**Background**

A rental firm sends robots to trade fairs, hotels and reception desks. They greet visitors, show information and carry goods between stands. Hirers are untrained, and units are knocked, leaned on and moved by van every week. The firm needs an indoor wheeled service robot with a touchscreen and a load deck.

**Goals**

- Carry 60 kg in one case up to 300 mm wide, 150 mm long and 200 mm high, tied down.
- Travel at 2.4 m/s empty and 0.8 m/s with full load.
- Stop within 1 m of the emergency stop being pressed, at either speed.
- Cross 1:12 access ramps, empty or loaded.
- Run 20 hours on a charge, mostly standing and talking, and recharge within 10 hours.
- Detect obstacles over at least 200 degrees, ahead and to both sides.
- Offer a 14 inch touchscreen that a standing visitor can read.
- Let depot staff reach fuses and computer with hand tools, and change the battery within 30 minutes.

**Constraints**

- 300 units a year; a middle-priced product.
- At most 500 mm long, 400 mm wide and 550 mm high without its load, with everything that stands out.
- At most 35 kg, so that two people can lift it into a van.
- Dry, level indoor floors apart from the ramps.
- It backs into the firm's charging docks. Their two contact bars lie 77 and 100 mm above the floor, and their infrared beacon at 139 mm. They give 25.6 V and 2.6 A.
- It must bear a hand leaning on the screen's top edge with 100 N, and 250 N pressed down on the nose.
- Processes and suppliers are open.

The designer's answer:

Positions are in mm: x forward from the body's middle, y to the left, z up from the floor.

## Moving 90 kg without tipping it

**1. Load cases.** The robot weighs about 30 kg, so 90 kg moves at full load. Speeding up at 0.7 m/s² takes 90 × 0.7 = 63 N. A 1:12 ramp takes 90 × 9.81 / 12 = 74 N. Rolling drag at 2% adds 18 N.

**2. Two driven wheels under the load, two casters behind.** The screen needs the rear of the deck, so the load's middle is at x = 92. The drive axle is at x = 105 and the trailing casters touch at x = -145, which puts 60 × 237 / 250 = 57 kg of the load on the driven wheels. An axle at mid-length with casters at both ends loses: with front casters at x = 145, they would take 60 × 92 / 145 = 38 kg and leave the driven wheels only 22 kg of the load to grip with.

**3. Hub motors.** A 127 mm wheel at 361 rpm gives 2.4 m/s without gears. The ramp needs 92 N × 0.0635 / 2 = 2.9 N·m a wheel, against 3.5 rated and 10 peak. Geared motors inboard lose: at the full 400 mm width, two of about 100 mm leave some 80 mm between them, and the motor driver is 97 wide.

**4. Axle seats.** Each 16 mm hollow axle lies in a milled block under a cap that presses on its flat. With the casters lifted, each wheel bears 441 N, 25 mm outside the block: 11.0 N·m / 341 mm³ = 32 MPa on the full ring, a little more at the flat. Motor leads leave through the axle, so they never twist.

**5. Limits on tipping.** The load is high and only 13 mm behind the axle. I estimate that a full case lifts the casters from about 1.5 m/s² of braking, still to be tested. The controller therefore ramps at 0.7 m/s² and lowers the top speed as the mass rises. Two acetal skids under the nose, 9 mm above the floor, catch it at 5.3 degrees.

## A heavy floor and a direct path for the load

**6. Base plate of 8 mm steel.** It takes the threads for the driver, the lidar's bridge and other units, and carries away the driver's heat. It weighs about 6.5 kg. Aluminium would take away over 4 kg that helps to hold the casters down.

**7. Posts, brackets and deck.** Four 20 x 20 profile posts carry the deck's brackets straight to the base, so the shell bears no payload. The 3 mm steel deck spans 264 mm between bracket flanges. A 60 kg case on a 150 mm strip gives 590 × 264 / 8 = 19.5 N·m, or 87 MPa against a yield of 235; a case only 150 wide gives 124. A case 300 wide rests on the two slotted rails above the brackets and hardly bends the deck. Loads are tied to these rails, but hirers will forget, and a loose case would slide off a flat deck. So all four edges are bent up 20 mm, 10 above the rails. Only the ties keep a case 150 long from sliding up to 25 mm back against the screen.

## A screen for people who stand

**8. Screen.** It faces the rear, 39 degrees from level. From its middle at 415 mm, a square view reaches an eye at 1.5 m from about 0.9 m away. A mast to chest height would suit fingers better but breaks the 550 mm limit.

**9. Stand.** One bent 4 mm strip, 88 wide. A 100 N push on the top edge puts 21.6 N·m on the foot at its screws: about 108 MPa on the steel left beside the holes.

## Seeing out of a closed body

**10. Lidar in a slot.** On top of the cover, the brackets would stand in its view. It sits on a bridge over the motor driver and looks through a 28 mm slot round the nose. From x = 125 to slot ends at x = 63, that opens about 220 degrees. A depth camera on the nose adds the view above and below the lidar's plane.

**11. Shell.** One 2 mm aluminium strip, rolled and welded. A moulded body needs tools that 300 a year would hardly repay. Over the slot, 250 N on the nose bends two walls 32 mm deep: 125 × 131 / 341 = 48 MPa. A rubber trim takes low knocks all round; at the rear the folded antennas stand 6 mm further out, higher up, and would meet a wall first: they must move forward.

## Energy, docking and stopping

**12. Battery.** The units' rated 22 W for 20 h is 440 Wh, before losses and driving. Seven iron-phosphate cells in series charge to 25.6 V, which suits the dock; five in parallel give 20 Ah and 448 Wh. Two straps hold the pack between foam strips. In the dock, the controller shuts the computer down and then switches off both converters, and with them the screen and lidar, until the battery is full or the robot leaves the dock. Left on, they would stretch the charge to about 12 h.

**13. Dock contacts.** Sprung pins would wear under weekly knocks. Fixed nickel-plated brass pads stand 8 mm proud on nylon carriers, and a 2 mm steel case behind them takes the push.

**14. Stop circuit.** The button acts through relays and the driver's stop input, without software. It stands on the deck's rear, 323 mm above the floor, and faces whoever uses the screen; on the rear cover, under the deck's edge, it would leave a hand 56 mm. A 200 N slap puts 200 × 46 / 50 = 184 MPa on its 3 mm steel bracket, beside the holes in its foot, against a yield of 235. On the head's upper edge, 20 mm higher, it gives 264: the bracket must be 4 mm thick. Rated torque gives 2 × 3.5 / 0.0635 = 110 N. A resistor brakes the motors if the supply fails.

## Making it at 300 a year

- **Laser-cut steel, zinc plated, all but the electronics tray bent:** caster risers, lidar shelf, battery tray, straps, electronics tray, charging case and lid. Inner bend radii are about one thickness.
- **Laser-cut steel, powder coated:** base plate (drilled and tapped in a jig, threads and the brake resistor's seat masked), deck with its edges bent up, brackets with welded ribs, screen stand, cradle and stop bracket.
- **Aluminium sheet, powder coated:** shell with its slot floor, tabs and lugs welded in; both covers.
- **Milled 6061:** axle blocks and caps, in two set-ups each.
- **Sawn 6063 profile:** posts and rails.
- **Others:** turned acetal skids; milled acrylic panes; a laser-cut acrylic microphone cover; formed brass contacts; printed PA12 carriers, which need no mould; die-cut foam; four circuit board types.
- **Bought:** hub motors, casters, battery, driver, brake resistor, converters, computer, fan, USB hub, lidar, camera, microphones, loudspeaker, screen, buttons, antennas, connectors, bumper trim and fasteners.

## Assembly and service

1. Press the dowels into the base; set on blocks, skids, risers with casters, and posts, and screw them from below.
2. Lay in the hub motors and tighten the caps.
3. Fit and wire the driver while it lies open, then lower the lidar bridge over the leads.
4. Strap in the battery; fit the loaded electronics tray on four pillars.
5. Lower the finished shell and screw it from below.
6. Plug in and close the top cover.
7. Fit brackets, the deck with its stop button, and rails, then the screen. Its two leads drop through the deck to sockets in the cover.
8. Draw the stop button's lead through the rear cover, plug in and close the cover.

Power leads keep mainly to the left, signal leads to the right. Two screws free the rear cover over the power board's main fuse, the battery plug and all four screws of the computer, which a driver under 120 mm long reaches below the deck and the screen's leads. Between the brackets, a tongue of this cover runs forward to x = -82. A straight seam at x = -103 would leave the computer's front screws, at x = -89, under the top cover and deck; a straight one further forward would catch the brackets as the cover lifts.

## Check against the brief

| Target | Verdict |
|---|---|
| 60 kg case | Room met: 175 x 320 mm of deck is free ahead of the screen. Deck met: 124 MPa against 235; the brackets, loaded 70 mm ahead of their posts, have still to be worked out. On level floors with the case's middle at x = 92, an emergency stop's 110 / 90 = 1.2 m/s² stays under the estimated 1.5: to be tested. With the case at the deck's front edge, right over the axle, it may tip onto the skids: the axle's move must cure this too |
| 2.4 and 0.8 m/s | 0.8 met, a third of full speed. 2.4 is the motors' full speed, with no margin. If that holds at their rated 24 V, the battery's 22.4 V leave 2.2, and they need a faster winding: to be tested on a low battery |
| Stop within 1 m | 0.8 m empty, 0.26 m loaded by calculation; to be tested on polished floors. If the supply fails at top speed, about 2.4 m: missed |
| 1:12 ramps | Empty, to be tested: the skids clear the ramp's foot by only 1 mm, which tyre wear can use up. Missed loaded: torque is enough, but slope and braking together can tip it. The drive axle must move forward, by as much as a tipping sum with the case at the deck's front edge asks; this adds clearance at the skids, but costs grip when empty |
| 20 h | Missed at rated draw: 448 / 20 = 22.4 W, and the units alone take 21.7, before converter losses, relays and driving. The pack must grow, within the 26 Ah that the dock gives in 10 h, also for ageing and for the brakes' coils, which will draw power whenever it drives |
| Recharge in 10 h | To be tested: 20 / 2.6 = 7.7 h with computer, screen and lidar switched off by the controller, plus the final taper and what the controller and relays still draw |
| 200 degrees | Met in the lidar's plane, 149 mm up: about 220. Lower things at the sides need sensors of their own |
| 14 inch, readable standing | Met with letters 1400 / 200 = 7 mm high; touching it means bending down |
| Service | Main fuse: met, under the rear cover. The two 5 A fuses aren't placed in the model yet and must go there too. Computer: met for its screws and supply plug, which lie open; its two USB plugs begin 18 mm under the top cover and are drawn by feel: to be tested. Battery in 30 minutes: to be tested |
| 500 x 400 x 550 mm | Met: 444 x 346 x 480, antennas folded |
| 35 kg | Met as drawn: about 30. Brakes, sensors and a larger pack must keep within the other 5 |
| 100 N on screen | Stand met: 108 MPa against 235; the cradle and the deck round the stand's foot to be tested |
| 250 N on nose | Shell walls met: 48 MPa against 65 for 5052 softened by welding; the cover and its tabs to be tested |
| Dock | Heights of contacts and window met; touch to be tested, since the bumper stands 1 mm further out than the pads. If the firm's dock has a flat face, they must come further out |
| Price | Not costed: to be done before release |
| Weekly knocks and van rides | Not shown: shocks on stand, straps and axles have to be worked out |

Trade-offs, and what must change before release:

- The battery has no hatch. Deck, covers and tray come off for it. If that takes over 30 minutes, the base needs one.
- There is no parking brake. Switched off and loaded, the robot creeps down a 1:12 slope. It needs longer hub motors with a 3.5 N·m spring-applied brake in each, for which 400 - 346 = 54 mm of width are free: 110 N holds the slope's 74 N and, if the supply fails, stops the empty robot in 30 × 2.4² / (2 × 110) = 0.8 m once the brakes have closed. They must never close while the motors brake too: 2 × 110 / 90 = 2.4 m/s² would tip a full load.
- Nothing is sprung, so an uneven floor can unload one driven wheel when empty. If a ramp's foot taken askew does so, the casters need a rocking beam.
- The lidar is blind to the rear. Distance sensors in the rear wall must stop the robot when it backs towards anyone, but only slow it to a crawl where it sees the dock's beacon, or it could never dock. Their number, fields and wiring, and the speed that they allow in reverse, have still to be worked out.

The model that follows doesn't have the axle's move, the brakes, the rear sensors and the other changes named above yet. I hold back its release until they are in.

design.py (build123d, millimetres) builds the pieces and their assembly, and ends with product, the parts list, where each made piece names the folder of its shop programs. Its other words: bodies: what moves as one, the first standing still; joins: how the copies of a body hold; joints: a tree, each at 0 in the pose drawn; holds_by: the pair that keeps a setting, or hand, or load; rolls: how it runs on the floor; cables: drawn only; order: each copy with the way it comes from, and how far; show: about six seconds of the product at work; along: threaded on before the wire is fixed; in_place: wound, tied or threaded where it sits; carries: the load of its use; yearly: how many are made in a year; spec: the ratings, loads, sizes and flows of such a product; drives: what moves each axis; tools: tool points with their payload. Part 1 of 4:

FILE: design.py
"""Indoor service robot: two hub motors, two casters, a load deck and a 14 inch touchscreen.

+x is the front (the lidar slot), -y the right side, z = 0 the floor.
"""
import math

from build123d import *


# ---- Holes and fasteners
CLEAR = {2.5: 2.7, 3: 3.4, 4: 4.5, 5: 5.5, 6: 6.6}  # clearance hole by thread
WIDE_CLEAR = {4: 5, 6: 7}  # where a bend or a weld lies between the holes
PITCH = {2.5: 0.45, 3: 0.5, 4: 0.7, 5: 0.8, 6: 1.0}
CLINCH = {3: (4.2, 6.3, 1.5), 4: (5.4, 7.9, 2.0), 5: (6.4, 8.7, 2.0), 6: (8.7, 11.0, 4.0)}  # shank, body, height
CLINCH_STANDOFF_D = 4.2
LEAD_IN = 0.5
GROMMET_HOLE, GROMMET_BORE, GROMMET_LIP = 20, 15, 1.5

# ---- Shell
BODY_L, BODY_W, BODY_TOP, CORNER_R = 419, 328, 194, 35
SHELL_Z, SHELL_T = 21, 2
INNER_X, INNER_Y = BODY_L / 2 - SHELL_T, BODY_W / 2 - SHELL_T
PLATE_GAP = 0.8  # round base and cover
SLOT_X, SLOT_Z, SLOT_H = 63, 134, 28  # lidar slot
FLOOR_GAP = 0.1  # weld gap round the slot floor
BULKHEAD_TOP, BULKHEAD_NOTCH = 190, (20, 14)
SEAM_X = -103  # between the top cover and the rear cover
SEAM_TONGUE = (21, 240)  # reach and width: between the brackets, the rear cover runs on past the computer's front screws
LIGHT_Z, LIGHT_L, LIGHT_W, LIGHT_LEAN = 113, 120, 10, 28
IR_Z, IR_L, IR_H = 139, 100, 14
CONTACT_ZS, OPENING_L, OPENING_H = (100, 77), 75, 17
PANE_GAP, PANE_LAP, PANE_FLANGE_T = 0.4, 4, 1.5  # panes are bonded from inside by a flange
DIFFUSER_FLANGE_T, LED_POCKET = 4, (116, 8, 2.5)
TAB_W, TAB_LEG, TAB_FOOT, TAB_HOLE = 20, 20, 24, 13
TAB_X, TAB_Y = INNER_X - TAB_HOLE, INNER_Y - TAB_HOLE
COVER_SCREW_Y, FRONT_TAB_Y = 104, 85
LOWER_TABS = [(TAB_X, FRONT_TAB_Y, 180), (TAB_X, -FRONT_TAB_Y, 180), (-TAB_X, 0, 0)]  # x, y, heading
UPPER_TABS = [(TAB_X, COVER_SCREW_Y, 180), (TAB_X, -COVER_SCREW_Y, 180)]
REST_TABS = [(SEAM_X, TAB_Y, -90), (SEAM_X, -TAB_Y, 90), (-TAB_X, 0, 0)]  # without nuts, under the seam and behind the stop button's lead
LUG_SIZE = (8, 12, 10)
LUG_XS = (37, -66)
BUMPER_D, BUMPER_Z, BUMPER_OUT = 16, 29, 9  # the shell runs on behind it
BUMPER_JOINT = 0.2  # its ends are glued together at the middle of the front

# ---- Base and posts
BASE_T = 8
BASE_TOP = SHELL_Z + BASE_T
COVER_T = 3
COVER_Z = BODY_TOP - COVER_T
POST_W, POST_L, POST_TAP = 20, COVER_Z - BASE_TOP, 16
T_SLOT, T_LIP, T_ROOM, T_DEPTH = 6, 1.8, 11, 5.5  # slot 6 profile: mouth, lip, width behind the lips, depth
FOOT_SCREW_X, RAIL_Y = 22, 145
FOOT_POSTS = [(x, y) for y in (RAIL_Y, -RAIL_Y) for x in (FOOT_SCREW_X, -FOOT_SCREW_X)]
REAR_POSTS = [(-TAB_X, COVER_SCREW_Y), (-TAB_X, -COVER_SCREW_Y)]
POST_DOWEL = 8  # a dowel stands in the mouth of one slot, so that the post can't turn
SKID_Y, SKID_D, SKID_R, SKID_POCKET, SKID_WEB = 115, 24, 4, 12, 4
SKID_LIFT = 9  # above the floor: the skids clear the foot of a 1:12 ramp, and catch the nose at 5.3 degrees
SKID_H = SHELL_Z - SKID_LIFT

# ---- Drive wheels
WHEEL_X, TRACK, WHEEL_D, TYRE_W = 105, 270, 127, 44
AXLE_Z = WHEEL_D / 2
WHEEL_NOTCH_L, WHEEL_GAP = 114, 2
RIM_D, RIM_BORE, HUB_COVER_T, HUB_SCREW_R = 108, 96, 4, 51
STATOR_D, STACK_L, STATOR_TEETH, MAGNETS, AIR_GAP = 85, 20, 27, 30, 0.5
INNER_BEARING, OUTER_BEARING = (17, 35, 10), (12, 28, 8)  # 6003 and 6001: bore, outside, width
INNER_BEARING_Z, OUTER_BEARING_Z = -21, 10
AXLE_D, AXLE_FLAT, AXLE_BORE, AXLE_SHOULDER, AXLE_END = 16, 6.5, 10, 25, 61
BLOCK_L, BLOCK_W, BLOCK_R, BLOCK_TAP = 56, 34, 3, 15
BLOCK_Y = TRACK / 2 - AXLE_SHOULDER - BLOCK_W / 2
CLAMP_GAP = 1.5
BLOCK_H = AXLE_Z - 1 - BASE_TOP
BLOCK_SCREWS = (38, 18)
CAP_Z, CAP_H, CAP_SLOT = BASE_TOP + BLOCK_H + CLAMP_GAP, 20, AXLE_D + 0.4
DOWEL_D, DOWEL_L, DOWEL_PITCH, DOWEL_DEPTH, DOWEL_PLAY, DOWEL_PRESS = 5, 14, 22, 8, 0.05, 0.02  # pressed in until flush with the base's underside

# ---- Casters
CASTER_X, CASTER_Y, CASTER_D, CASTER_W, CASTER_H, TRAIL = -122, 110, 50, 20, 70, 23
CASTER_PLATE, CASTER_PLATE_T, CASTER_HOLES, CASTER_HOLE = 60, 2, 48, 6.2
CASTER_RACE, CASTER_RACE_H, FORK_GAP, FORK_T, CASTER_AXLE = 40, 8, 25, 2, 6
CASTER_OPENING = 102
RISER_T, RISER_SPAN, RISER_L, RISER_W, RISER_NOTCH = 3, 104, 152, 72, 34
RISER_SCREWS, RISER_TOP = (134, 53), CASTER_H + RISER_T

# ---- Lidar, driver and battery
LIDAR_X, LIDAR_Z, LIDAR_D, LIDAR_H, LIDAR_BASE_H, TURRET_D = 125, 120, 80, 40, 18, 66
LIDAR_SCREWS, LIDAR_OPENING = (42, 42), 86
TRAY_T = 2
SHELF_L, SHELF_SPAN, SHELF_W, SHELF_SCREWS, SHELF_NOTCH = 100, 108, 148, (80, 132), (60, 60)
DRIVER_X, DRIVER_SIZE, DRIVER_SCREWS, DRIVER_FLANGE = 121, (150, 97, 31), (142, 70), 2
DRIVER_SUPPLY, DRIVER_CAN, DRIVER_TERMINAL_H, MOTOR_TERMINAL_Y, SENSOR_TERMINAL_X = (-54, 24), (-54, -22), 10, 34, 16
RESISTOR_AT, RESISTOR_SIZE, RESISTOR_SCREWS, RESISTOR_FLANGE = (158, 92), (38, 25, 12), 30, 2  # SOT-227
BATTERY_X, BATTERY_SIZE = -62, (206, 112, 90)  # 35 cells 26650 of 4 Ah lie 3 long, 4 wide and 3 high under the protection board
PAD_L, PAD_R, PAD_T, PAD_SQUEEZE = 104, 2, 3, 1  # a strip under the pack and one over it, at each strap
BATTERY_Z = BASE_TOP + TRAY_T + PAD_T - PAD_SQUEEZE
BATTERY_GAP, BATTERY_WALL_H = 1, 30
STRAP_XS = (2 * BATTERY_X - CASTER_X, CASTER_X)  # equally far ahead of and behind the pack's middle
STRAP_FEET = (BASE_TOP + TRAY_T, RISER_TOP)  # the front strap stands on the tray's ears, the rear one on the caster risers'
STRAP_Z, STRAP_W, STRAP_SCREW_Y, STRAP_EAR = BATTERY_Z + BATTERY_SIZE[2] + PAD_T - PAD_SQUEEZE, 30, 68, 7
STRAP_END_Y, BATTERY_LEAD_X = STRAP_SCREW_Y + STRAP_EAR, -92
CONVERTER_XS, CONVERTER_Y, CONVERTER_SIZE, CONVERTER_SCREWS = (-28, 12), 105, (32, 58, 18), 49
SPEAKER_AT, SPEAKER_W, SPEAKER_SCREWS, GRILLE_SLOT, GRILLE_PITCH = (-5, -105), 52, 42, 8, 16

# ---- Electronics
PILLAR_FLATS, PILLAR_L, STUD_L = 7, 100, 6
PILLARS = [(39, 68), (39, -68), (-161, 66), (-161, -66)]
TRAY_Z, TRAY_REAR, TRAY_FRONT, TRAY_W, TRAY_NOTCH = BASE_TOP + PILLAR_L, -168, 45, 236, (8, 60)
TRAY_STANDOFF, BOARD_T = 8, 1.6
BOARD_Z = TRAY_Z + TRAY_STANDOFF
POWER_AT, POWER_SIZE, POWER_SCREWS = (-64, 76), (180, 80), [(x, y) for y in (35, -35) for x in (85, 0, -85)]
CONTROL_AT, CONTROL_SIZE, CONTROL_SCREWS = (-96, -5), (100, 70), (90, 60)
VOICE_AT, VOICE_SIZE, VOICE_SCREWS = (8, -10), (60, 44), (52, 36)
VOICE_SOCKETS = {"microphones": (8, 12), "usb": (-14, -2), "speaker": (4, -14)}
COMPUTER_AT, COMPUTER_SIZE, COMPUTER_SCREWS, COMPUTER_SCREW_X = (-108, -76), (85, 56), (58, 49), -10  # 85 x 56 board, holes 58 x 49
COMPUTER_PORT_X, COMPUTER_USB_YS, NETWORK_Y, VIDEO_Y, HEADER_Y = 44.5, (1, 19), -18, -29, 24.5  # USB at +x, video and supply at -y, header at +y
COMPUTER_SOCKETS = {  # kind, x, y, z, heading
    "hub": ("USB", COMPUTER_PORT_X, COMPUTER_USB_YS[0], 14, 0), "camera": ("USB", COMPUTER_PORT_X, COMPUTER_USB_YS[1], 14, 0),
    **{f"spare {k}": ("USB", COMPUTER_PORT_X, y, 6, 0) for k, y in enumerate(COMPUTER_USB_YS)},
    "supply": ("USB-C", -31.3, VIDEO_Y, 3.3, -90), "screen": ("Video", -16.5, VIDEO_Y, 3.3, -90), "spare": ("Video", -3, VIDEO_Y, 3.3, -90)}
COMPUTER_HEADERS, COMPUTER_HEADER_SIZE = {"serial": (19, -8), "fan": (19, 10)}, (4, 6, 6)  # keyed, 3 and 4 way
SINK_SIZE, FAN_W, FAN_H, FAN_BORE, FAN_HUB, FAN_SCREWS, FAN_BASE = (40, 32, 11), 30, 10, 27.6, 16, 24, 1.8
HUB_AT, HUB_SIZE, HUB_EAR, HUB_SCREWS = (-2, -82), (68, 22, 14), (88, 12, 2), [(-39, 0), (39, 0)]
HUB_SOCKETS = {**{name: ("USB", x, HUB_SIZE[1] / 2, HUB_SIZE[2] / 2, 90) for name, x in (("spare", -24), ("screen", -8), ("voice", 8), ("lidar", 24))},
               **{name: (kind, x, -HUB_SIZE[1] / 2, HUB_SIZE[2] / 2, -90) for name, kind, x in (("computer", "USB-C", -22), ("supply", "DC", 22))}}
LEAD_PLUGS = {  # shell and grip of USB type A, USB type C, micro HDMI and the 5.5 x 2.1 barrel
    "USB": ((12, 4.5, 10), (15, 8, 18)), "USB-C": ((8.3, 2.4, 6.5), (11, 6, 20)), "Video": ((5.9, 2.3, 6), (10, 6, 22)), "DC": ((5.5, 5.5, 9), (10, 10, 22))}
SOCKET_PLAY, SOCKET_GRIP = 0.2, 0.04  # a socket's springs press on the shell
PLUG_SIZES = {  # header and plug, mated
    **{f"PH{count}": (2 * count + 1.9, 4.5, 8) for count in (2, 3, 4)}, **{f"XH{count}": (2.5 * count + 2.4, 5.8, 10) for count in (2, 3, 4, 5, 6)},
    **{f"VH{count}": (3.96 * count, 8.5, 16) for count in (2, 4)}, "MSTB2": (12.2, 8.6, 22), "XT30": (10.2, 5.2, 16), "XT60": (15.8, 8.2, 24)}
PLUG_PINS = {  # count, pitch, hole, pin
    **{f"PH{count}": (count, 2, 0.75, 0.5) for count in (2, 3, 4)}, **{f"XH{count}": (count, 2.5, 1 if count == 2 else 0.95, 0.7) for count in (2, 3, 4, 5, 6)},
    **{f"VH{count}": (count, 3.96, 1.7, 1.4) for count in (2, 4)}, "MSTB2": (2, 5.08, 1.4, 1), "XT30": (2, 5, 2.7, 2.4), "XT60": (2, 7.2, 4.5, 4.2)}
PIN_L, FUSE_AT, FUSE_PEG = 3, (-51, 31), 2.4
POWER_PLUGS = {  # kind, x, y, angle on the board; two plugs are of one kind only where they may change places
    "battery": ("XT60", -72, 31, 0), "driver": ("XT60", 72, 31, 180), "button": ("VH4", -48, -3, 0), "stop": ("XH3", -84, -18, -90),
    "socket": ("XT30", -83, 14, 90), "dock": ("XT30", -83, -2, 90), "resistor": ("MSTB2", 80, 13, -90), "link": ("XH6", -58, -34, 0),
    "five": ("VH2", -70, -20, -90), "twelve": ("VH2", -58, -20, -90)}
CONTROL_PLUGS = {
    "link": ("XH6", 31, 29.5, 180), "left light": ("XH2", -6, 29, 0), "reset": ("PH2", -33, 29, 0), "dock": ("XH4", -44, -12, 90),
    "display": ("PH4", -24, -29, 0), "computer": ("PH3", -4, -29, 0), "right light": ("XH2", 26, -29, 0), "driver": ("XH5", 44, -13, 90)}
DOCK_PLUGS = {"charge": ("VH2", 22, -16.5, 180), "can": ("XH4", -22, -16.5, 0)}
LIGHT_BOARD_SIZE, LIGHT_BOARD_T, LIGHT_PLUGS = (LIGHT_L + 2 * PANE_LAP, LIGHT_W + 2 * PANE_LAP), 1, {"light": ("XH2", 0, 0, 0)}

# ---- Charging unit
DOCK_Z, DOCK_W, DOCK_H, DOCK_T, DOCK_LID_T = 105, 132, 100, 2, 1.5
DOCK_STANDOFF, DOCK_SPACER = 12, 20
DOCK_DEPTH = DOCK_STANDOFF + BOARD_T + DOCK_SPACER + DOCK_LID_T
DOCK_EAR, DOCK_STUDS, DOCK_STUD_HOLE = 16, (96, 116), 7  # the unit is set to the shell's openings in these holes
DOCK_BOARD_SIZE, DOCK_SCREWS = (120, 88), [(x, y) for y in (10, -38) for x in (54, -54)]
DOCK_LID_WINDOW, DOCK_LID_FLANGE = (64, 18), 16
CONTACT_T, CONTACT_W, CONTACT_L, CONTACT_VALLEY, CONTACT_PROUD, CONTACT_R = 0.8, 12.5, 65, 10, 8, 0.8
CONTACT_POST, POST_FLATS, POST_PLAY, CARRIER_RECESS, CARRIER_GAP = 20, 5.5, 0.3, 0.5, 0.5
CARRIER_SCREWS, CARRIER_PILOT = 40, (2.2, 8.2)  # for tapping screws 2.9
SLEEVE_D, SLEEVE_CASE_HOLE, SLEEVE_BOARD_HOLE = 10, 11, 13  # the carrier's sleeve passes the board without touching it
WASHER_D, WASHER_T = 9, 0.8  # ISO 7093 M3
RING_TERMINAL_HOLE, RING_TERMINAL_B, RING_TERMINAL_T = 3.2, 5.7, 0.75  # red crimp terminal M3: the ring's hole, outside and thickness
RING_TERMINAL_F, RING_TERMINAL_H, RING_TERMINAL_SLEEVE = 5, 10, 4.3  # its sleeve's start, length and diameter
RING_TERMINAL_BARREL, RING_TERMINAL_BARRELL = 3.3, 4.8  # its barrel's diameter and length
PIGTAIL_X, PIGTAIL_HOLE = 38, 1.6  # where each contact's wire is soldered into the board

# ---- Fittings on the cover
STOP_AT, STOP_HEAD_D, STOP_H, STOP_COLLAR, STOP_TRAVEL = (-170, -90, 46), 40, 24, (28, 13), 4  # on the deck: x and y of its seat, and its middle above the deck's top
STOP_FOOT, STOP_PLATE, STOP_SCREWS = 40, (44, 64), [(25, 14), (25, -14)]  # its bracket
STOP_LEAD = (-166, 0)  # its lead goes down through the deck and the rear cover here
BUTTON_AT, BUTTON_HEAD, BUTTON_D, BUTTON_TRAVEL = (-161, -80), (25, 2.5), 17, 3
PANEL_THREAD = 22
SOCKET_AT, SOCKET_THREAD = (-169, 71), 8
RESET_AT, RESET_THREAD = (-171, 94), 5
ANTENNA_AT, ANTENNA_THREAD, ANTENNA_D, ANTENNA_KNEE, ANTENNA_L = (-138, 121), 6.35, 9.5, 32, 87  # SMA socket
STATUS_X, STATUS_L, STATUS_W = -117, 80, 18  # read slantwise from behind, under the deck's edge
MIC_X, MIC_D, MIC_BORE, MIC_T, MIC_POST, MIC_POST_R, MIC_COVER_T = 20, 79.5, 56, 1.2, 12, 34, 1.5
MIC_POSTS = [(MIC_POST_R * math.cos(math.radians(a)), MIC_POST_R * math.sin(math.radians(a))) for a in (90, 210, 330)]
MIC_PLUG = (27, 18)
CAMERA_X, CAMERA_SIZE, CAMERA_LIFT, CAMERA_SCREWS, CAMERA_LEAD = 171, (40, 165, 30), 13, 28, 26
CAMERA_SLEEVE, CAMERA_SEAM, CAMERA_BACK_SCREWS = (8, 17), (2.5, 0.5), 90
COVER_GROMMETS = {"camera": (114, 0), "microphones": (MIC_X + MIC_PLUG[0], MIC_PLUG[1])}
COVER_SOCKETS = {"Video": (-8, -124), "USB-C": (8, -108)}  # the screen's leads are plugged in here, behind the right bracket's rear leg
SOCKET_FLANGE, SOCKET_BODY, SOCKET_NOSE, SOCKET_GAP, SOCKET_SCREWS, SOCKET_TAP = (32, 10, 8), (16, 10, 20), (12, 7), 0.3, 24, 6.5
SPARE_HOLES = {5: [(-84, RAIL_Y), (-84, -RAIL_Y), (88, 0)], CLEAR[3]: [(-76, 25), (-76, -25)]}  # by diameter
COVER_TIES = [(74, 0, 0), (24, 0, 0)]  # x, y, heading
REAR_TIES = [(-141, 28, 90), (-141, -28, 90)]

# ---- Deck and screen
DECK_X, DECK_L, DECK_W, DECK_T, DECK_R = -5, 370, 320, 3, 15  # length and width between the lips
LIP_H, LIP_R = 20, 5  # above the deck's top, and so 10 above the rails: an untied load can't slide off
LOAD_X = 92  # middle of the deck ahead of the screen
DECK_SLOT_X, DECK_SLOT, DECK_HOLE_D, DECK_SPARE = -52, (90, 14), 12, (126, 57)
DECK_GROMMET = (-88, 40)  # ahead of the stand
LEAD_D, LEAD_PITCH, LEAD_DROP, TIE_W = 4, 5, 7, 19  # the screen's two leads under the deck
DECK_TIES = [(DECK_GROMMET[0], y, 90) for y in (-20, -70)]  # x, y, heading
BRACKET_T, BRACKET_H, BRACKET_FOOT, BRACKET_TIP, BRACKET_FOOT_W, BRACKET_TOP_W = 3, 80, 60, 143, 25, 28
BRACKET_WAIST, BRACKET_STRAIGHT, ACCESS_D = (92, 47), 7, 12
WINDOW_TOP, WINDOW_REAR, WINDOW_FRONT, WINDOW_R = 66, -91, 89, 4
WINDOW_ARCS = [(-45, 33), (12, 19), (34, 20.5), (53, 29)]  # through, to, through, to
RIB_FOOT, RIB_HEAD, RIB_T, RIB_H, RIB_RELIEF = (55, 21), (104, 75.6), 4, (5, 12), 4.5  # it deepens toward its head, under the top flange
RIB_L = math.dist(RIB_FOOT, RIB_HEAD)
DECK_Z = BODY_TOP + BRACKET_H
DECK_TOP = DECK_Z + DECK_T
RAIL_L, RAIL_W, RAIL_H, RAIL_SCREW_X, RAIL_BORE, RAIL_BORE_PITCH = 310, 20, 10, 84, 4, 14
RAIL_BORE_Z, RAIL_FLANK, RAIL_SINK_D = 3, 1.2, 9  # the screws' heads lie flush in the slot's floor, so that T-nuts pass
RAIL_SLOT_L = 7  # the deck's slots under the rails take up how far the brackets lean
SCREEN_AT, SCREEN_TILT, SCREEN_W, SCREEN_H, SCREEN_T = (-162, 350), 39, 340, 206, 11
PANEL_SIZE, PANEL_CHIN, PANEL_GAP = (174, 310), 20, 1
HUMP_W, HUMP_L, HUMP_DEPTH = 96, 150, 26
SCREEN_SOCKETS = {kind: (kind, x, HUMP_W / 2, 7 - HUMP_DEPTH, 90) for kind, x in (("Video", 90), ("USB-C", 106))}  # in the hump's left side
VESA, VESA_AT = 75, 94  # VESA 75, its middle from the lower edge
STAND_T, STAND_W, STAND_HEEL, STAND_TOE, STAND_LEAN = 4, 88, -142, -103, 20
STAND_SCREWS = [(-118, 30), (-118, -30)]  # the upright leans over them, so they come from below and their nuts stand on the foot
CRADLE_T, CRADLE_PLATE, CRADLE_H, CRADLE_R, CRADLE_GAP, CRADLE_SCREWS = 2, (89, 84), 23, 4, 0.2, 40
ARM_Z, ARM_NOTCH, ARM_FLANGE, ARM_HOLE = -HUMP_DEPTH - CRADLE_T, (9, 12), 22, 14
FLANGE_L = VESA - ARM_NOTCH[0]  # the flanges of arm and cradle lie between the VESA screws

LOW = (Align.CENTER, Align.CENTER, Align.MIN)
HIGH = (Align.CENTER, Align.CENTER, Align.MAX)
SCREEN_PLANE = Plane((SCREEN_AT[0], 0, SCREEN_AT[1])).rotated((0, -SCREEN_TILT, 0))  # x up the glass, z out of it


def four(pitch, at=(0, 0)):
    """The corners of a rectangular hole pattern."""
    return [(at[0] + i * pitch[0] / 2, at[1] + j * pitch[1] / 2) for j in (1, -1) for i in (1, -1)]


def bent_section(middle, thickness, radius=None):
    """The section of a sheet bent along its middle line; the inner radius is one thickness unless given."""
    with BuildSketch() as section:
        with BuildLine():
            FilletPolyline(*middle, radius=(radius or thickness) + thickness / 2)
        trace(line_width=thickness)
    return section.sketch


def hat_section(span, height, length, thickness):
    """A hat on its two feet: clear span, clear height and length over the feet."""
    half = [(length / 2, thickness / 2), ((span + thickness) / 2, thickness / 2), ((span + thickness) / 2, height + thickness / 2)]
    return bent_section([(-x, z) for x, z in half] + half[::-1], thickness)


def body_outline(inset):
    with BuildSketch() as outline:
        RectangleRounded(BODY_L - 2 * inset, BODY_W - 2 * inset, CORNER_R - inset)
    return outline.sketch


def turned(*profile):
    """A solid of revolution about z from its corners (r, z)."""
    with BuildPart() as part:
        with BuildSketch(Plane.XZ):
            with BuildLine():
                Polyline(*profile, close=True)
            make_face()
        revolve(axis=Axis.Z)
    return part.part


def mouth(x, y, z, heading):
    """A socket's mouth: z points out of it, level, along the heading."""
    return Location((x, y, z), (0, 0, heading)) * Plane.YZ.location


def plug_shell(kind, play=0, grip=0):
    """The shell of a lead's plug, under z = 0; with play and grip, the hollow of its socket."""
    width, height, length = LEAD_PLUGS[kind][0]
    with BuildPart() as shell:
        if kind == "DC":
            Cylinder((width - grip) / 2, length, align=HIGH)
        else:
            Box(width + play, height - grip, length, align=HIGH)
    return shell.part


def ring(bore, outside, z, height):
    return turned((bore / 2, z), (outside / 2, z), (outside / 2, z + height), (bore / 2, z + height))


SIDES = (1, -1)
BLOCK_HOLES = [p for s in SIDES for p in four(BLOCK_SCREWS, (WHEEL_X, s * BLOCK_Y))]
DOWELS = ([(WHEEL_X, s * BLOCK_Y + k * DOWEL_PITCH / 2) for s in SIDES for k in SIDES]
          + [(x, y + math.copysign(POST_DOWEL, y)) for x, y in FOOT_POSTS] + [(x + POST_DOWEL, y) for x, y in REAR_POSTS])
RISER_HOLES = [p for s in SIDES for p in four(RISER_SCREWS, (CASTER_X, s * CASTER_Y))]
CASTER_BOLTS = [p for s in SIDES for p in four((CASTER_HOLES, CASTER_HOLES), (CASTER_X, s * CASTER_Y))]
SHELF_HOLES = four(SHELF_SCREWS, (LIDAR_X, 0))
DRIVER_HOLES = four(DRIVER_SCREWS, (DRIVER_X, 0))
FRONT_STRAP_HOLES, REAR_STRAP_HOLES = ([(x, s * STRAP_SCREW_Y) for s in SIDES] for x in STRAP_XS)
CONVERTER_HOLES = [(x, CONVERTER_Y + s * CONVERTER_SCREWS / 2) for x in CONVERTER_XS for s in SIDES]
SPEAKER_HOLES = four((SPEAKER_SCREWS, SPEAKER_SCREWS), SPEAKER_AT)
RESISTOR_HOLES = [(RESISTOR_AT[0] + s * RESISTOR_SCREWS / 2, RESISTOR_AT[1]) for s in SIDES]
BASE_M4 = SHELF_HOLES + DRIVER_HOLES + FRONT_STRAP_HOLES + CONVERTER_HOLES + SPEAKER_HOLES + RESISTOR_HOLES + PILLARS
BASE_M6 = BLOCK_HOLES + RISER_HOLES + FOOT_POSTS + REAR_POSTS
SKIDS = [(TAB_X, s * SKID_Y) for s in SIDES]
LUGS = [(x, s * (INNER_Y - LUG_SIZE[1] / 2)) for s in SIDES for x in LUG_XS]
SHELL_HOLES, FRONT_COVER_HOLES = [tab[:2] for tab in LOWER_TABS], [tab[:2] for tab in UPPER_TABS]
BOARD_HOLES = [(POWER_AT[0] + x, POWER_AT[1] + y) for x, y in POWER_SCREWS] + four(CONTROL_SCREWS, CONTROL_AT) + four(VOICE_SCREWS, VOICE_AT)
COMPUTER_HOLES = four(COMPUTER_SCREWS, (COMPUTER_AT[0] + COMPUTER_SCREW_X, COMPUTER_AT[1]))
FAN_HOLES = four((FAN_SCREWS, FAN_SCREWS), (COMPUTER_SCREW_X, 0))[::3]
HUB_HOLES = [(HUB_AT[0] + x, HUB_AT[1] + y) for x, y in HUB_SCREWS]
MIC_HOLES = [(MIC_X + x, y) for x, y in MIC_POSTS]
CAMERA_HOLES = [(CAMERA_X, s * CAMERA_SCREWS / 2) for s in SIDES]
SOCKET_HOLES = [(x + s * SOCKET_SCREWS / 2, y) for x, y in COVER_SOCKETS.values() for s in SIDES]
ANTENNAS = [(ANTENNA_AT[0], s * ANTENNA_AT[1]) for s in SIDES]
RAIL_HOLES = four((2 * RAIL_SCREW_X, 2 * RAIL_Y))
STOP_HOLES = [(STOP_AT[0] + x, STOP_AT[1] + y) for x, y in STOP_SCREWS]
VESA_HOLES = four((VESA, VESA), (VESA_AT, 0))
CRADLE_HOLES = [Plane((VESA_AT + k * CRADLE_SCREWS / 2, s * STAND_W / 2, ARM_Z - ARM_HOLE), x_dir=(1, 0, 0), z_dir=(0, s, 0)).location for s in SIDES for k in SIDES]
CONTACT_ROWS = [(0, z - DOCK_Z) for z in CONTACT_ZS]
CARRIER_HOLES = [(s * CARRIER_SCREWS / 2, y) for _, y in CONTACT_ROWS for s in SIDES]
DOCK_PLANE = Plane((-INNER_X, 0, DOCK_Z), x_dir=(0, 1, 0), z_dir=(1, 0, 0))  # on the rear wall, z into the body
LIGHT_PLANES = [Plane((0, s * INNER_Y, LIGHT_Z), x_dir=(-math.sin(math.radians(LIGHT_LEAN)), 0, math.cos(math.radians(LIGHT_LEAN))), z_dir=(0, s, 0)) for s in SIDES]


# ==== Chassis

def make_base_plate():
    with BuildPart() as plate:
        with BuildSketch():
            add(body_outline(SHELL_T + PLATE_GAP))
            for side in SIDES:
                with Locations((WHEEL_X, side * BODY_W / 2)):  # wheel notch
                    RectangleRounded(WHEEL_NOTCH_L, BODY_W - TRACK + TYRE_W + 2 * WHEEL_GAP, 4, mode=Mode.SUBTRACT)
                with Locations((CASTER_X, side * CASTER_Y)):  # the caster swings in here
                    Circle(CASTER_OPENING / 2, mode=Mode.SUBTRACT)
                with Locations((CASTER_X, side * BODY_W / 2)):
                    Rectangle(CASTER_OPENING / 2, CASTER_OPENING / 2, mode=Mode.SUBTRACT)
            with Locations(SPEAKER_AT), GridLocations(GRILLE_PITCH, 0, 3, 1):
                SlotOverall(2 * GRILLE_PITCH, GRILLE_SLOT, rotation=90, mode=Mode.SUBTRACT)
        extrude(amount=BASE_T)
        for points, d in ((BASE_M6, CLEAR[6]), (SHELL_HOLES, WIDE_CLEAR[6]), (LUGS, WIDE_CLEAR[4]), (BASE_M4, 4), (SKIDS, 6)):
            with Locations(*points):
                Hole(d / 2)
        with Locations((0, 0, BASE_T)), Locations(*DOWELS):
            CounterSinkHole((DOWEL_D - DOWEL_PRESS) / 2, DOWEL_D / 2 + LEAD_IN, counter_sink_angle=90)
    return plate.part


def make_skid():
    """Stands under the nose, clear of the floor, so that a load far forward can't tip the robot; z = 0 seats on the base."""
    with BuildPart() as skid:
        Cylinder(SKID_D / 2, SKID_H, align=LOW)
        fillet(skid.edges().group_by(Axis.Z)[-1], SKID_R)
        with Locations((0, 0, SKID_H)):
            CounterBoreHole(CLEAR[6] / 2, SKID_POCKET / 2, SKID_H - SKID_WEB)
    return skid.part


def make_post():
    with BuildPart() as post:
        with BuildSketch() as section:  # 20 x 20 profile, slot 6
            RectangleRounded(POST_W, POST_W, 1.5)
            lip, floor = POST_W / 2 - T_LIP, POST_W / 2 - T_DEPTH
            half = [(POST_W / 2, T_SLOT / 2), (lip, T_SLOT / 2), (lip, T_ROOM / 2), (lip - 1.2, T_ROOM / 2), (floor, T_SLOT / 2)]
            with PolarLocations(0, 4):
                Polygon(*half, *[(x, -y) for x, y in half[::-1]], align=None, mode=Mode.SUBTRACT)
            Circle((6 - PITCH[6]) / 2, mode=Mode.SUBTRACT)
        extrude(amount=POST_L)
        with Locations((0, 0, 0), (0, 0, POST_L - POST_TAP)):
            Cylinder(3, POST_TAP, align=LOW, mode=Mode.SUBTRACT)  # M6
    return post.part


def make_axle_block():
    with BuildPart() as block:
        with BuildSketch():
            RectangleRounded(BLOCK_L, BLOCK_W, BLOCK_R)
        extrude(amount=BLOCK_H)
        with Locations((0, 0, AXLE_Z - BASE_TOP)):
            Cylinder(AXLE_D / 2, BLOCK_W, rotation=(90, 0, 0), mode=Mode.SUBTRACT)  # seat of the axle
        with GridLocations(*BLOCK_SCREWS, 2, 2):
            Hole((6 - PITCH[6]) / 2)
            with Locations((0, 0, 0), (0, 0, BLOCK_H - BLOCK_TAP)):
                Cylinder(3, BLOCK_TAP, align=LOW, mode=Mode.SUBTRACT)  # M6 from both faces
        with Locations(Plane.XY.rotated((180, 0, 0))), GridLocations(0, DOWEL_PITCH, 1, 2):
            CounterSinkHole((DOWEL_D + DOWEL_PLAY) / 2, DOWEL_D / 2 + LEAD_IN, DOWEL_DEPTH, 90)
    return block.part


def make_axle_cap():
    with BuildPart() as cap:
        with BuildSketch():
            RectangleRounded(BLOCK_L, BLOCK_W, BLOCK_R)
        extrude(amount=CAP_H)
        Box(CAP_SLOT, BLOCK_W, AXLE_Z + AXLE_FLAT - CAP_Z, align=LOW, mode=Mode.SUBTRACT)  # its floor presses on the axle's flat
        with GridLocations(*BLOCK_SCREWS, 2, 2):
            Hole(CLEAR[6] / 2)
    return cap.part


def make_caster_riser():
    with BuildPart() as riser:
        extrude(Plane.XZ * hat_section(RISER_SPAN, CASTER_H - BASE_TOP, RISER_L, RISER_T), amount=RISER_W / 2, both=True)
        fillet(riser.edges().filter_by(Axis.Z).filter_by(lambda e: abs(e.center().X) > RISER_L / 2 - 1), 6)
        Box(RISER_L, RISER_NOTCH, 3 * RISER_T, align=LOW, mode=Mode.SUBTRACT)  # a post stands between the feet
        with BuildSketch(Plane.XY.offset(CASTER_H - BASE_TOP)):  # inboard ear, under the rear strap's foot
            RectangleRounded(STRAP_W, CASTER_Y - STRAP_SCREW_Y + STRAP_EAR, 3, align=(Align.CENTER, Align.MAX))
            with Locations((0, STRAP_SCREW_Y - CASTER_Y)):
                Circle(CLINCH[4][0] / 2, mode=Mode.SUBTRACT)
        extrude(amount=RISER_T)
        with GridLocations(*RISER_SCREWS, 2, 2):
            Hole(CLINCH[6][0] / 2)
        with GridLocations(CASTER_HOLES, CASTER_HOLES, 2, 2):
            Hole(CLINCH[6][0] / 2)
    return riser.part


def make_lidar_shelf():
    with BuildPart() as shelf:
        extrude(Plane.YZ * hat_section(SHELF_SPAN, LIDAR_Z - TRAY_T - BASE_TOP, SHELF_W, TRAY_T), amount=SHELF_L / 2, both=True)
        with BuildSketch(Plane.XZ):  # open to the foot, so that it comes down over the wired motor leads
            RectangleRounded(SHELF_NOTCH[0], 2 * SHELF_NOTCH[1], 6)
        extrude(amount=SHELF_W / 2, both=True, mode=Mode.SUBTRACT)
        with GridLocations(*SHELF_SCREWS, 2, 2):
            Hole(WIDE_CLEAR[4] / 2)
        with GridLocations(*LIDAR_SCREWS, 2, 2):
            Hole(CLEAR[3] / 2)
    return shelf.part


def make_battery_tray():
    end = BATTERY_SIZE[0] / 2 + BATTERY_GAP + TRAY_T / 2
    with BuildPart() as tray:
        section = bent_section([(-end, BATTERY_WALL_H), (-end, TRAY_T / 2), (end, TRAY_T / 2), (end, BATTERY_WALL_H)], TRAY_T)
        extrude(Plane.XZ * section, amount=BATTERY_SIZE[1] / 2, both=True)
        with BuildSketch():  # ears under the front strap's feet
            with Locations((STRAP_XS[0] - BATTERY_X, 0)):
                RectangleRounded(STRAP_W, 2 * STRAP_END_Y, 2)
                with GridLocations(0, 2 * STRAP_SCREW_Y, 1, 2):
                    Circle(CLEAR[4] / 2, mode=Mode.SUBTRACT)
        extrude(amount=TRAY_T)
    return tray.part


def battery_strap(foot):
    with BuildPart() as strap:
        extrude(Plane.YZ * hat_section(BATTERY_SIZE[1] + 2 * BATTERY_GAP, STRAP_Z - foot, 2 * STRAP_END_Y, TRAY_T), amount=STRAP_W / 2, both=True)
        with GridLocations(0, 2 * STRAP_SCREW_Y, 1, 2):
            Hole(WIDE_CLEAR[4] / 2)
    return strap.part


def make_front_strap():
    return battery_strap(STRAP_FEET[0])


def make_rear_strap():
    return battery_strap(STRAP_FEET[1])


def make_battery_pad():
    with BuildPart() as pad:
        with BuildSketch():
            RectangleRounded(STRAP_W, PAD_L, PAD_R)
        extrude(amount=PAD_T)
    return pad.part


def make_electronics_tray():
    with BuildPart() as tray:
        with BuildSketch():
            with Locations(((TRAY_REAR + TRAY_FRONT) / 2, 0)):
                RectangleRounded(TRAY_FRONT - TRAY_REAR, TRAY_W, 6)
            with Locations((TRAY_REAR, 0)):  # the charging unit's leads come up here
                RectangleRounded(2 * TRAY_NOTCH[0], TRAY_NOTCH[1], 4, mode=Mode.SUBTRACT)
        extrude(amount=TRAY_T)
        for points, d in ((PILLARS, CLEAR[4]), (BOARD_HOLES + COMPUTER_HOLES, CLINCH_STANDOFF_D), (HUB_HOLES, CLINCH[3][0])):
            with Locations(*points):
                Hole(d / 2)
    return tray.part


def bare_board(size, holes, plugs, thickness=BOARD_T):
    with BuildPart() as board:
        with BuildSketch():
            RectangleRounded(*size, 2)
            if holes:
                with Locations(*holes):
                    Circle(3.2 / 2, mode=Mode.SUBTRACT)
            for kind, x, y, angle in plugs.values():
                count, pitch, hole, _ = PLUG_PINS[kind]
                with Locations(Location((x, y), angle)), GridLocations(pitch, 0, count, 1):
                    Circle(hole / 2, mode=Mode.SUBTRACT)
        extrude(amount=thickness)
    return board.part


def make_power_board():
    with BuildPart() as board:
        add(bare_board(POWER_SIZE, POWER_SCREWS, POWER_PLUGS))
        with Locations(FUSE_AT):
            Hole(FUSE_PEG / 2)  # locates the main fuse's holder
    return board.part


def make_controller_board():
    return bare_board(CONTROL_SIZE, four(CONTROL_SCREWS), CONTROL_PLUGS)


def make_charging_board():
    with BuildPart() as board:
        add(bare_board(DOCK_BOARD_SIZE, DOCK_SCREWS, DOCK_PLUGS))
        with Locations(*CONTACT_ROWS):
            Hole(SLEEVE_BOARD_HOLE / 2)
            with Locations((PIGTAIL_X, 0)):
                Hole(PIGTAIL_HOLE / 2)
    return board.part


def make_light_board():
    return bare_board(LIGHT_BOARD_SIZE, [], LIGHT_PLUGS, LIGHT_BOARD_T)


# ==== Body

def make_shell():
    """One strip, rolled at the corners and welded at the middle of the front. Its origin lies on the floor."""
    with BuildPart() as shell:
        with BuildSketch(Plane.XY.offset(SHELL_Z)):
            add(body_outline(0))
            add(body_outline(SHELL_T), mode=Mode.SUBTRACT)
        extrude(amount=BODY_TOP - SHELL_Z)
        with BuildSketch(Plane.XZ):
            with Locations((BODY_L / 2 + 5, SLOT_Z + SLOT_H / 2)):
                RectangleRounded(BODY_L + 10 - 2 * SLOT_X, SLOT_H, 1)
            with Locations((0, LIGHT_Z)):
                Rectangle(LIGHT_W, LIGHT_L, rotation=LIGHT_LEAN)
        extrude(amount=BODY_W, both=True, mode=Mode.SUBTRACT)
        with BuildSketch(Plane.YZ.offset(-INNER_X)):
            with Locations((0, IR_Z)):
                Rectangle(IR_L, IR_H)
            with Locations(*[(0, z) for z in CONTACT_ZS]):
                RectangleRounded(OPENING_L, OPENING_H, 1)
        extrude(amount=-SHELL_T, mode=Mode.SUBTRACT)
    return shell.part


def make_slot_floor():
    """Floor and back wall of the lidar slot; z = 0 is the floor's top."""
    wall = SLOT_X - SHELL_T / 2
    with BuildPart() as floor:
        section = bent_section([(wall, BULKHEAD_TOP - SLOT_Z), (wall, -SHELL_T / 2), (BODY_L / 2, -SHELL_T / 2)], SHELL_T)
        extrude(Plane.XZ * section, amount=BODY_W / 2, both=True)
        extrude(body_outline(SHELL_T + FLOOR_GAP), amount=BODY_TOP, both=True, mode=Mode.INTERSECT)
        with Locations((LIDAR_X, 0)):
            Hole(LIDAR_OPENING / 2)
        with BuildSketch(Plane.YZ.offset(SLOT_X)), Locations((0, BULKHEAD_TOP - SLOT_Z)):  # the camera's lead comes down into this notch with the cover
            RectangleRounded(BULKHEAD_NOTCH[0], 2 * BULKHEAD_NOTCH[1], 6)
        extrude(amount=-SHELL_T, mode=Mode.SUBTRACT)
    return floor.part


def make_shell_tab():  # its origin lies in the hole, on the face that seats
    wall = SHELL_T / 2 - TAB_HOLE
    with BuildPart() as tab:
        extrude(Plane.XZ * bent_section([(wall, TAB_LEG), (wall, SHELL_T / 2), (TAB_FOOT - TAB_HOLE, SHELL_T / 2)], SHELL_T), amount=TAB_W / 2, both=True)
        fillet(tab.edges().filter_by(Axis.Z).group_by(Axis.X)[-1], 4)
        Hole(CLINCH[6][0] / 2)
    return tab.part


def make_shell_lug():
    with BuildPart() as lug:
        Box(*LUG_SIZE, align=LOW)
        Hole(2)  # M4
    return lug.part


def make_bumper():
    """Extruded trim, a round cord with a flat back, cut to length and laid round the shell's lower edge; z = 0 is its widest line."""
    with BuildPart() as bumper:
        with BuildSketch(Plane.XZ):
            with Locations((BODY_L / 2 + BUMPER_OUT - BUMPER_D / 2, 0)):
                Circle(BUMPER_D / 2)
        sweep(path=body_outline(BUMPER_D / 2 - BUMPER_OUT).wire())
        extrude(body_outline(0), amount=BUMPER_D, both=True, mode=Mode.SUBTRACT)
        with Locations((BODY_L / 2, 0)):
            Box(2 * BUMPER_D, BUMPER_JOINT, 2 * BUMPER_D, mode=Mode.SUBTRACT)
    return bumper.part


def cover_outline(side):
    """The body's top ahead of the seam (1) or behind it (-1)."""
    with BuildSketch() as outline:
        add(body_outline(SHELL_T + PLATE_GAP))
        with Locations((SEAM_X + side * (PLATE_GAP + BODY_L) / 2, 0)):
            Rectangle(BODY_L, BODY_W, mode=Mode.INTERSECT)
        fillet(outline.vertices().group_by(Axis.X)[0 if side > 0 else -1], 1)
        with Locations((SEAM_X, 0)):  # the rear cover's tongue, and the notch for it
            RectangleRounded(2 * SEAM_TONGUE[0] + side * PLATE_GAP, SEAM_TONGUE[1] + side * PLATE_GAP, 3, mode=Mode.SUBTRACT if side > 0 else Mode.ADD)
    return outline.sketch


def make_top_cover():
    with BuildPart() as cover:
        with BuildSketch():
            add(cover_outline(1))
            for d, points in ((CLEAR[6], FOOT_POSTS), (WIDE_CLEAR[6], FRONT_COVER_HOLES), (CLEAR[3], MIC_HOLES + CAMERA_HOLES + SOCKET_HOLES),
                              (GROMMET_HOLE, COVER_GROMMETS.values()), *SPARE_HOLES.items()):
                with Locations(*points):
                    Circle(d / 2, mode=Mode.SUBTRACT)
            with Locations(*COVER_SOCKETS.values()):
                RectangleRounded(*[size + 2 * SOCKET_GAP for size in SOCKET_NOSE], 2, mode=Mode.SUBTRACT)
        extrude(amount=COVER_T)
    return cover.part


def make_rear_cover():
    """Two screws free it; the fuses, the battery's plug and the computer lie under it."""
    with BuildPart() as cover:
        with BuildSketch():
            add(cover_outline(-1))
            with Locations((STATUS_X, 0)):
                Rectangle(STATUS_W, STATUS_L, mode=Mode.SUBTRACT)
            for d, points in ((CLEAR[6], REAR_POSTS), (PANEL_THREAD + 0.3, [BUTTON_AT]), (GROMMET_HOLE, [STOP_LEAD]), (SOCKET_THREAD + 0.2, [SOCKET_AT]), (RESET_THREAD + 0.2, [RESET_AT]), (6.5, ANTENNAS)):
                with Locations(*points):
                    Circle(d / 2, mode=Mode.SUBTRACT)
        extrude(amount=COVER_T)
    return cover.part


def pane(length, width, wall, flange, pocket=None):
    """Fills an opening in a wall, flush outside; its flange lies under z = 0."""
    with BuildPart() as part:
        Box(length - 2 * PANE_GAP, width - 2 * PANE_GAP, wall, align=LOW)
        with BuildSketch():
            RectangleRounded(length + 2 * PANE_LAP, width + 2 * PANE_LAP, 2)
        extrude(amount=-flange)
        if pocket:
            with BuildSketch(Plane.XY.offset(-flange)):
                SlotOverall(*pocket[:2])
            extrude(amount=pocket[2], mode=Mode.SUBTRACT)
    return part.part


def make_light_diffuser():
    return pane(LIGHT_L, LIGHT_W, SHELL_T, DIFFUSER_FLANGE_T, LED_POCKET)


def make_infrared_window():
    return pane(IR_L, IR_H, SHELL_T, PANE_FLANGE_T)


def make_status_window():
    return pane(STATUS_L, STATUS_W, COVER_T, PANE_FLANGE_T)


def make_microphone_cover():
    with BuildPart() as cover:
        with BuildSketch():
            Circle(MIC_D / 2)
            Circle(MIC_BORE / 2, mode=Mode.SUBTRACT)
            with PolarLocations(MIC_POST_R, 6):  # sound ports
                Circle(1.5, mode=Mode.SUBTRACT)
            with Locations(*MIC_POSTS):
                Circle(CLEAR[3] / 2, mode=Mode.SUBTRACT)
        extrude(amount=MIC_COVER_T)
    return cover.part


# ==== Charging unit: z points from the rear wall into the body

def make_charging_case():
    side = (DOCK_W - DOCK_T) / 2
    with BuildPart() as case:
        section = bent_section([(-side, DOCK_DEPTH), (-side, DOCK_T / 2), (side, DOCK_T / 2), (side, DOCK_DEPTH)], DOCK_T)
        extrude(Plane.XZ * section, amount=DOCK_H / 2, both=True)
        with BuildSketch():  # ears for the shell's studs
            with GridLocations(DOCK_STUDS[0], 0, 2, 1):
                SlotCenterToCenter(DOCK_STUDS[1], DOCK_EAR, rotation=90)
        extrude(amount=DOCK_T)
        with BuildSketch():
            with Locations((0, IR_Z - DOCK_Z)):
                RectangleRounded(IR_L + 2 * PANE_LAP + 2, IR_H + 2 * PANE_LAP + 2, 2)
            with Locations(*CONTACT_ROWS):
                Circle(SLEEVE_CASE_HOLE / 2)
            with Locations(*CARRIER_HOLES):
                Circle(CLEAR[3] / 2)
            with Locations(*DOCK_SCREWS):
                Circle(CLINCH_STANDOFF_D / 2)
            with GridLocations(*DOCK_STUDS, 2, 2):
                Circle(DOCK_STUD_HOLE / 2)
        extrude(amount=DOCK_T, mode=Mode.SUBTRACT)
    return case.part


def make_charging_lid():
    edge, mid = (DOCK_H - DOCK_LID_T) / 2, DOCK_LID_T / 2
    with BuildPart() as lid:
        section = bent_section([(-edge, -DOCK_LID_FLANGE), (-edge, mid), (edge, mid), (edge, -DOCK_LID_FLANGE)], DOCK_LID_T)
        extrude(Plane.YZ * section, amount=DOCK_W / 2 - DOCK_T - PLATE_GAP, both=True)
        with BuildSketch():
            with Locations((0, DOCK_PLUGS["can"][2])):
                RectangleRounded(*DOCK_LID_WINDOW, 4)
            with Locations(*DOCK_SCREWS):
                Circle(CLEAR[3] / 2)
        extrude(amount=DOCK_LID_T, mode=Mode.SUBTRACT)
    return lid.part


PAD_Z = -SHELL_T - CONTACT_PROUD  # face of the pads
RIM_Z = -SHELL_T + CARRIER_RECESS  # face of the carrier round them, and the end of the post that the strip bears on
TERMINAL_Z = RIM_Z + CONTACT_POST + WASHER_T  # the post's other end takes a washer and the wire's ring terminal


def make_contact_strip():
    """Two pads with a valley between them for the screw."""
    outer, inner, top = (CONTACT_L - CONTACT_T) / 2, (CONTACT_VALLEY + CONTACT_T) / 2, PAD_Z + CONTACT_T / 2
    half = [(outer, RIM_Z), (outer, top), (inner, top), (inner, RIM_Z - CONTACT_T / 2)]
    with BuildPart() as strip:
        extrude(Plane.XZ * bent_section([(-x, z) for x, z in half] + half[::-1], CONTACT_T, CONTACT_R), amount=CONTACT_W / 2, both=True)
        Hole(CLEAR[3] / 2)
    return strip.part

def make_contact_carrier():
    """Its plate lies on the outside of the steel case, which takes the dock's push and any knock."""
    valley = CONTACT_VALLEY + 2 * CONTACT_T + 2 * CARRIER_GAP
    land = (CONTACT_L - valley) / 2 - CONTACT_T - CARRIER_GAP
    with BuildPart() as carrier:
        with BuildSketch():
            RectangleRounded(OPENING_L - 2 * CARRIER_GAP, OPENING_H - 2 * CARRIER_GAP, 1)
        extrude(amount=RIM_Z)
        with Locations((0, 0, RIM_Z)), GridLocations(valley + land, 0, 2, 1):  # lands that back the pads
            Box(land, CONTACT_W, RIM_Z - PAD_Z - CONTACT_T, align=HIGH)
        chamfer(carrier.edges().filter_by(Axis.Y).group_by(Axis.Z)[0], CONTACT_R)
        Cylinder(SLEEVE_D / 2, RIM_Z + CONTACT_POST, align=LOW)  # keeps the post off the case
        chamfer(carrier.edges().group_by(Axis.Z)[-1], LEAD_IN)
        with BuildSketch(Plane.XY.offset(RIM_Z)):  # and from turning
            RegularPolygon((POST_FLATS + POST_PLAY) / 2, 6, major_radius=False)
        extrude(amount=CONTACT_POST, mode=Mode.SUBTRACT)
        with GridLocations(CARRIER_SCREWS, 0, 2, 1):
            Hole(CARRIER_PILOT[0] / 2, CARRIER_PILOT[1])
    return carrier.part


# ==== Deck

def arched_bracket():
    """The right bracket: its outer face lies on y = 0, its flanges point to +y."""
    mid = BRACKET_T / 2
    with BuildPart() as bracket:
        section = bent_section([(BRACKET_FOOT_W, mid), (mid, mid), (mid, BRACKET_H - mid), (BRACKET_TOP_W, BRACKET_H - mid)], BRACKET_T)
        extrude(Plane.YZ * section, amount=BRACKET_TIP, both=True)
        with BuildSketch(Plane.XZ):
            with BuildLine():
                Polyline((0, 0), (BRACKET_FOOT, 0), (BRACKET_FOOT, BRACKET_STRAIGHT))
                ThreePointArc((BRACKET_FOOT, BRACKET_STRAIGHT), BRACKET_WAIST, (BRACKET_TIP, BRACKET_H - BRACKET_STRAIGHT))
                Polyline((BRACKET_TIP, BRACKET_H - BRACKET_STRAIGHT), (BRACKET_TIP, BRACKET_H), (0, BRACKET_H))
                mirror(about=Plane.YZ)
            make_face()
        extrude(amount=-BRACKET_TOP_W, mode=Mode.INTERSECT)
        with BuildSketch(Plane.XZ) as window:
            with BuildLine():
                ThreePointArc((WINDOW_REAR, WINDOW_TOP), *WINDOW_ARCS[:2])
                ThreePointArc(*WINDOW_ARCS[1:])
                Polyline(WINDOW_ARCS[-1], (WINDOW_FRONT, WINDOW_TOP), (WINDOW_REAR, WINDOW_TOP))
            make_face()
            fillet(window.vertices().group_by(Axis.Y)[-1], WINDOW_R)
        extrude(amount=-BRACKET_T, mode=Mode.SUBTRACT)
        with Locations((0, DECK_W / 2 - RAIL_Y, BRACKET_H)):
            with GridLocations(2 * RAIL_SCREW_X, 0, 2, 1):
                Hole(CLINCH[4][0] / 2, BRACKET_T)
            with GridLocations(2 * FOOT_SCREW_X, 0, 2, 1):
                Hole(ACCESS_D / 2, BRACKET_T)  # the foot's screws and their driver pass through these before the deck goes on
                Hole(CLEAR[6] / 2)
    return bracket.part


def make_right_bracket():
    return arched_bracket()


def make_left_bracket():
    with BuildPart() as bracket:
        add(mirror(arched_bracket(), about=Plane.XZ, mode=Mode.PRIVATE))
    return bracket.part


def make_bracket_rib():
    with BuildPart() as rib:
        with BuildSketch():
            Polygon((0, 0), (RIB_L - RIB_RELIEF, 0), (RIB_L, RIB_RELIEF), (RIB_L, RIB_H[1]), (RIB_H[0], RIB_H[0]), align=None)  # the relief clears the bracket's bend
        extrude(amount=RIB_T / 2, both=True)
    return rib.part


def deck_lip(length, width):
    """An edge of the deck, bent up; it runs along x, and its inner face lies half the width from the middle."""
    edge = (width + DECK_T) / 2
    with BuildPart() as lip:
        section = bent_section([(width / 2 - 2 * DECK_T, DECK_T / 2), (edge, DECK_T / 2), (edge, DECK_T + LIP_H)], DECK_T)
        extrude(Plane.YZ * section, amount=length / 2 - DECK_R, both=True)
        fillet(lip.edges().filter_by(Axis.Y).group_by(Axis.Z)[-1], LIP_R)
    return lip.part


def make_deck():
    lips = {0: deck_lip(DECK_L, DECK_W), 90: deck_lip(DECK_W, DECK_L)}  # by heading
    with BuildPart() as deck:
        with BuildSketch():
            with Locations((DECK_X, 0)):
                RectangleRounded(DECK_L - 2 * DECK_T, DECK_W - 2 * DECK_T, DECK_R - DECK_T)  # the flat part, up to the bends
            with Locations((DECK_SLOT_X, 0)):
                SlotOverall(*DECK_SLOT, rotation=90, mode=Mode.SUBTRACT)
            with Locations(*RAIL_HOLES):
                SlotOverall(RAIL_SLOT_L, WIDE_CLEAR[4], rotation=90, mode=Mode.SUBTRACT)
            for points, d in (([(0, 0)], DECK_HOLE_D), ([DECK_GROMMET, STOP_LEAD], GROMMET_HOLE), (STOP_HOLES, CLEAR[4]), (STAND_SCREWS, CLEAR[5]), ([(DECK_SPARE[0], s * DECK_SPARE[1]) for s in SIDES], CLEAR[4])):
                with Locations(*points):
                    Circle(d / 2, mode=Mode.SUBTRACT)
        extrude(amount=DECK_T)
        for heading, lip in lips.items():
            with Locations((DECK_X, 0)), PolarLocations(0, 2, heading):
                add(lip)
    return deck.part


def make_deck_rail():
    with BuildPart() as rail:
        with BuildSketch(Plane.YZ) as section:  # 20 x 10 profile, slot 6
            Rectangle(RAIL_W, RAIL_H, align=(Align.CENTER, Align.MIN))
            fillet(section.vertices(), 1)
            lip, floor = RAIL_H - T_LIP, RAIL_H - T_DEPTH
            half = [(T_SLOT / 2, RAIL_H), (T_SLOT / 2, lip), (T_ROOM / 2, lip), (T_ROOM / 2, floor + RAIL_FLANK), (T_ROOM / 2 - RAIL_FLANK, floor)]
            Polygon(*[(-y, z) for y, z in half], *half[::-1], align=None, mode=Mode.SUBTRACT)
            with Locations((0, RAIL_BORE_Z)), GridLocations(RAIL_BORE_PITCH, 0, 2, 1):
                Circle(RAIL_BORE / 2, mode=Mode.SUBTRACT)
        extrude(amount=RAIL_L / 2, both=True)
        with Locations((0, 0, floor)), GridLocations(2 * RAIL_SCREW_X, 0, 2, 1):
            CounterSinkHole(CLEAR[4] / 2, RAIL_SINK_D / 2, counter_sink_angle=90)  # the head passes the lips
    return rail.part


def channel_section(width, height, thickness):
    """A channel that hangs under y = 0, by its outside sizes."""
    side = (width - thickness) / 2
    return bent_section([(-side, -height), (-side, -thickness / 2), (side, -thickness / 2), (side, -height)], thickness)


def make_screen_stand():
    """Foot, leaning upright and the arm behind the screen; z = 0 is the deck's top."""
    screen = Pos(0, 0, -DECK_TOP) * SCREEN_PLANE.location
    arm = Plane(screen * Pos(VESA_AT, 0, ARM_Z))  # the face that the cradle lies on
    middle, lean = arm.offset(-STAND_T / 2), math.radians(STAND_LEAN)
    knee = middle.intersect(Axis((STAND_HEEL, 0, STAND_T / 2), (math.sin(lean), 0, math.cos(lean))))
    neck = middle.from_local_coords((-FLANGE_L / 2, 0))
    with BuildPart() as stand:
        section = bent_section([(STAND_TOE, STAND_T / 2), (STAND_HEEL, STAND_T / 2), (knee.X, knee.Z), (neck.X, neck.Z)], STAND_T)
        extrude(Plane.XZ * section, amount=STAND_W / 2, both=True)
        with BuildSketch(arm), Locations((-VESA / 2, 0)), GridLocations(0, STAND_W, 1, 2):  # the screen hangs in these by its lower screws' heads until it is fixed
            RectangleRounded(ARM_NOTCH[0], 2 * ARM_NOTCH[1], 2)
        extrude(amount=-STAND_T, mode=Mode.SUBTRACT)
        extrude(Plane(arm.origin, arm.y_dir, arm.x_dir) * channel_section(STAND_W, ARM_FLANGE, STAND_T), amount=FLANGE_L / 2, both=True)
        with Locations(screen), Locations(*CRADLE_HOLES):
            Hole(2, STAND_T)  # M4
        with Locations((0, 0, STAND_T)), Locations(*STAND_SCREWS):
            Hole(CLINCH[5][0] / 2, STAND_T)
    return stand.part
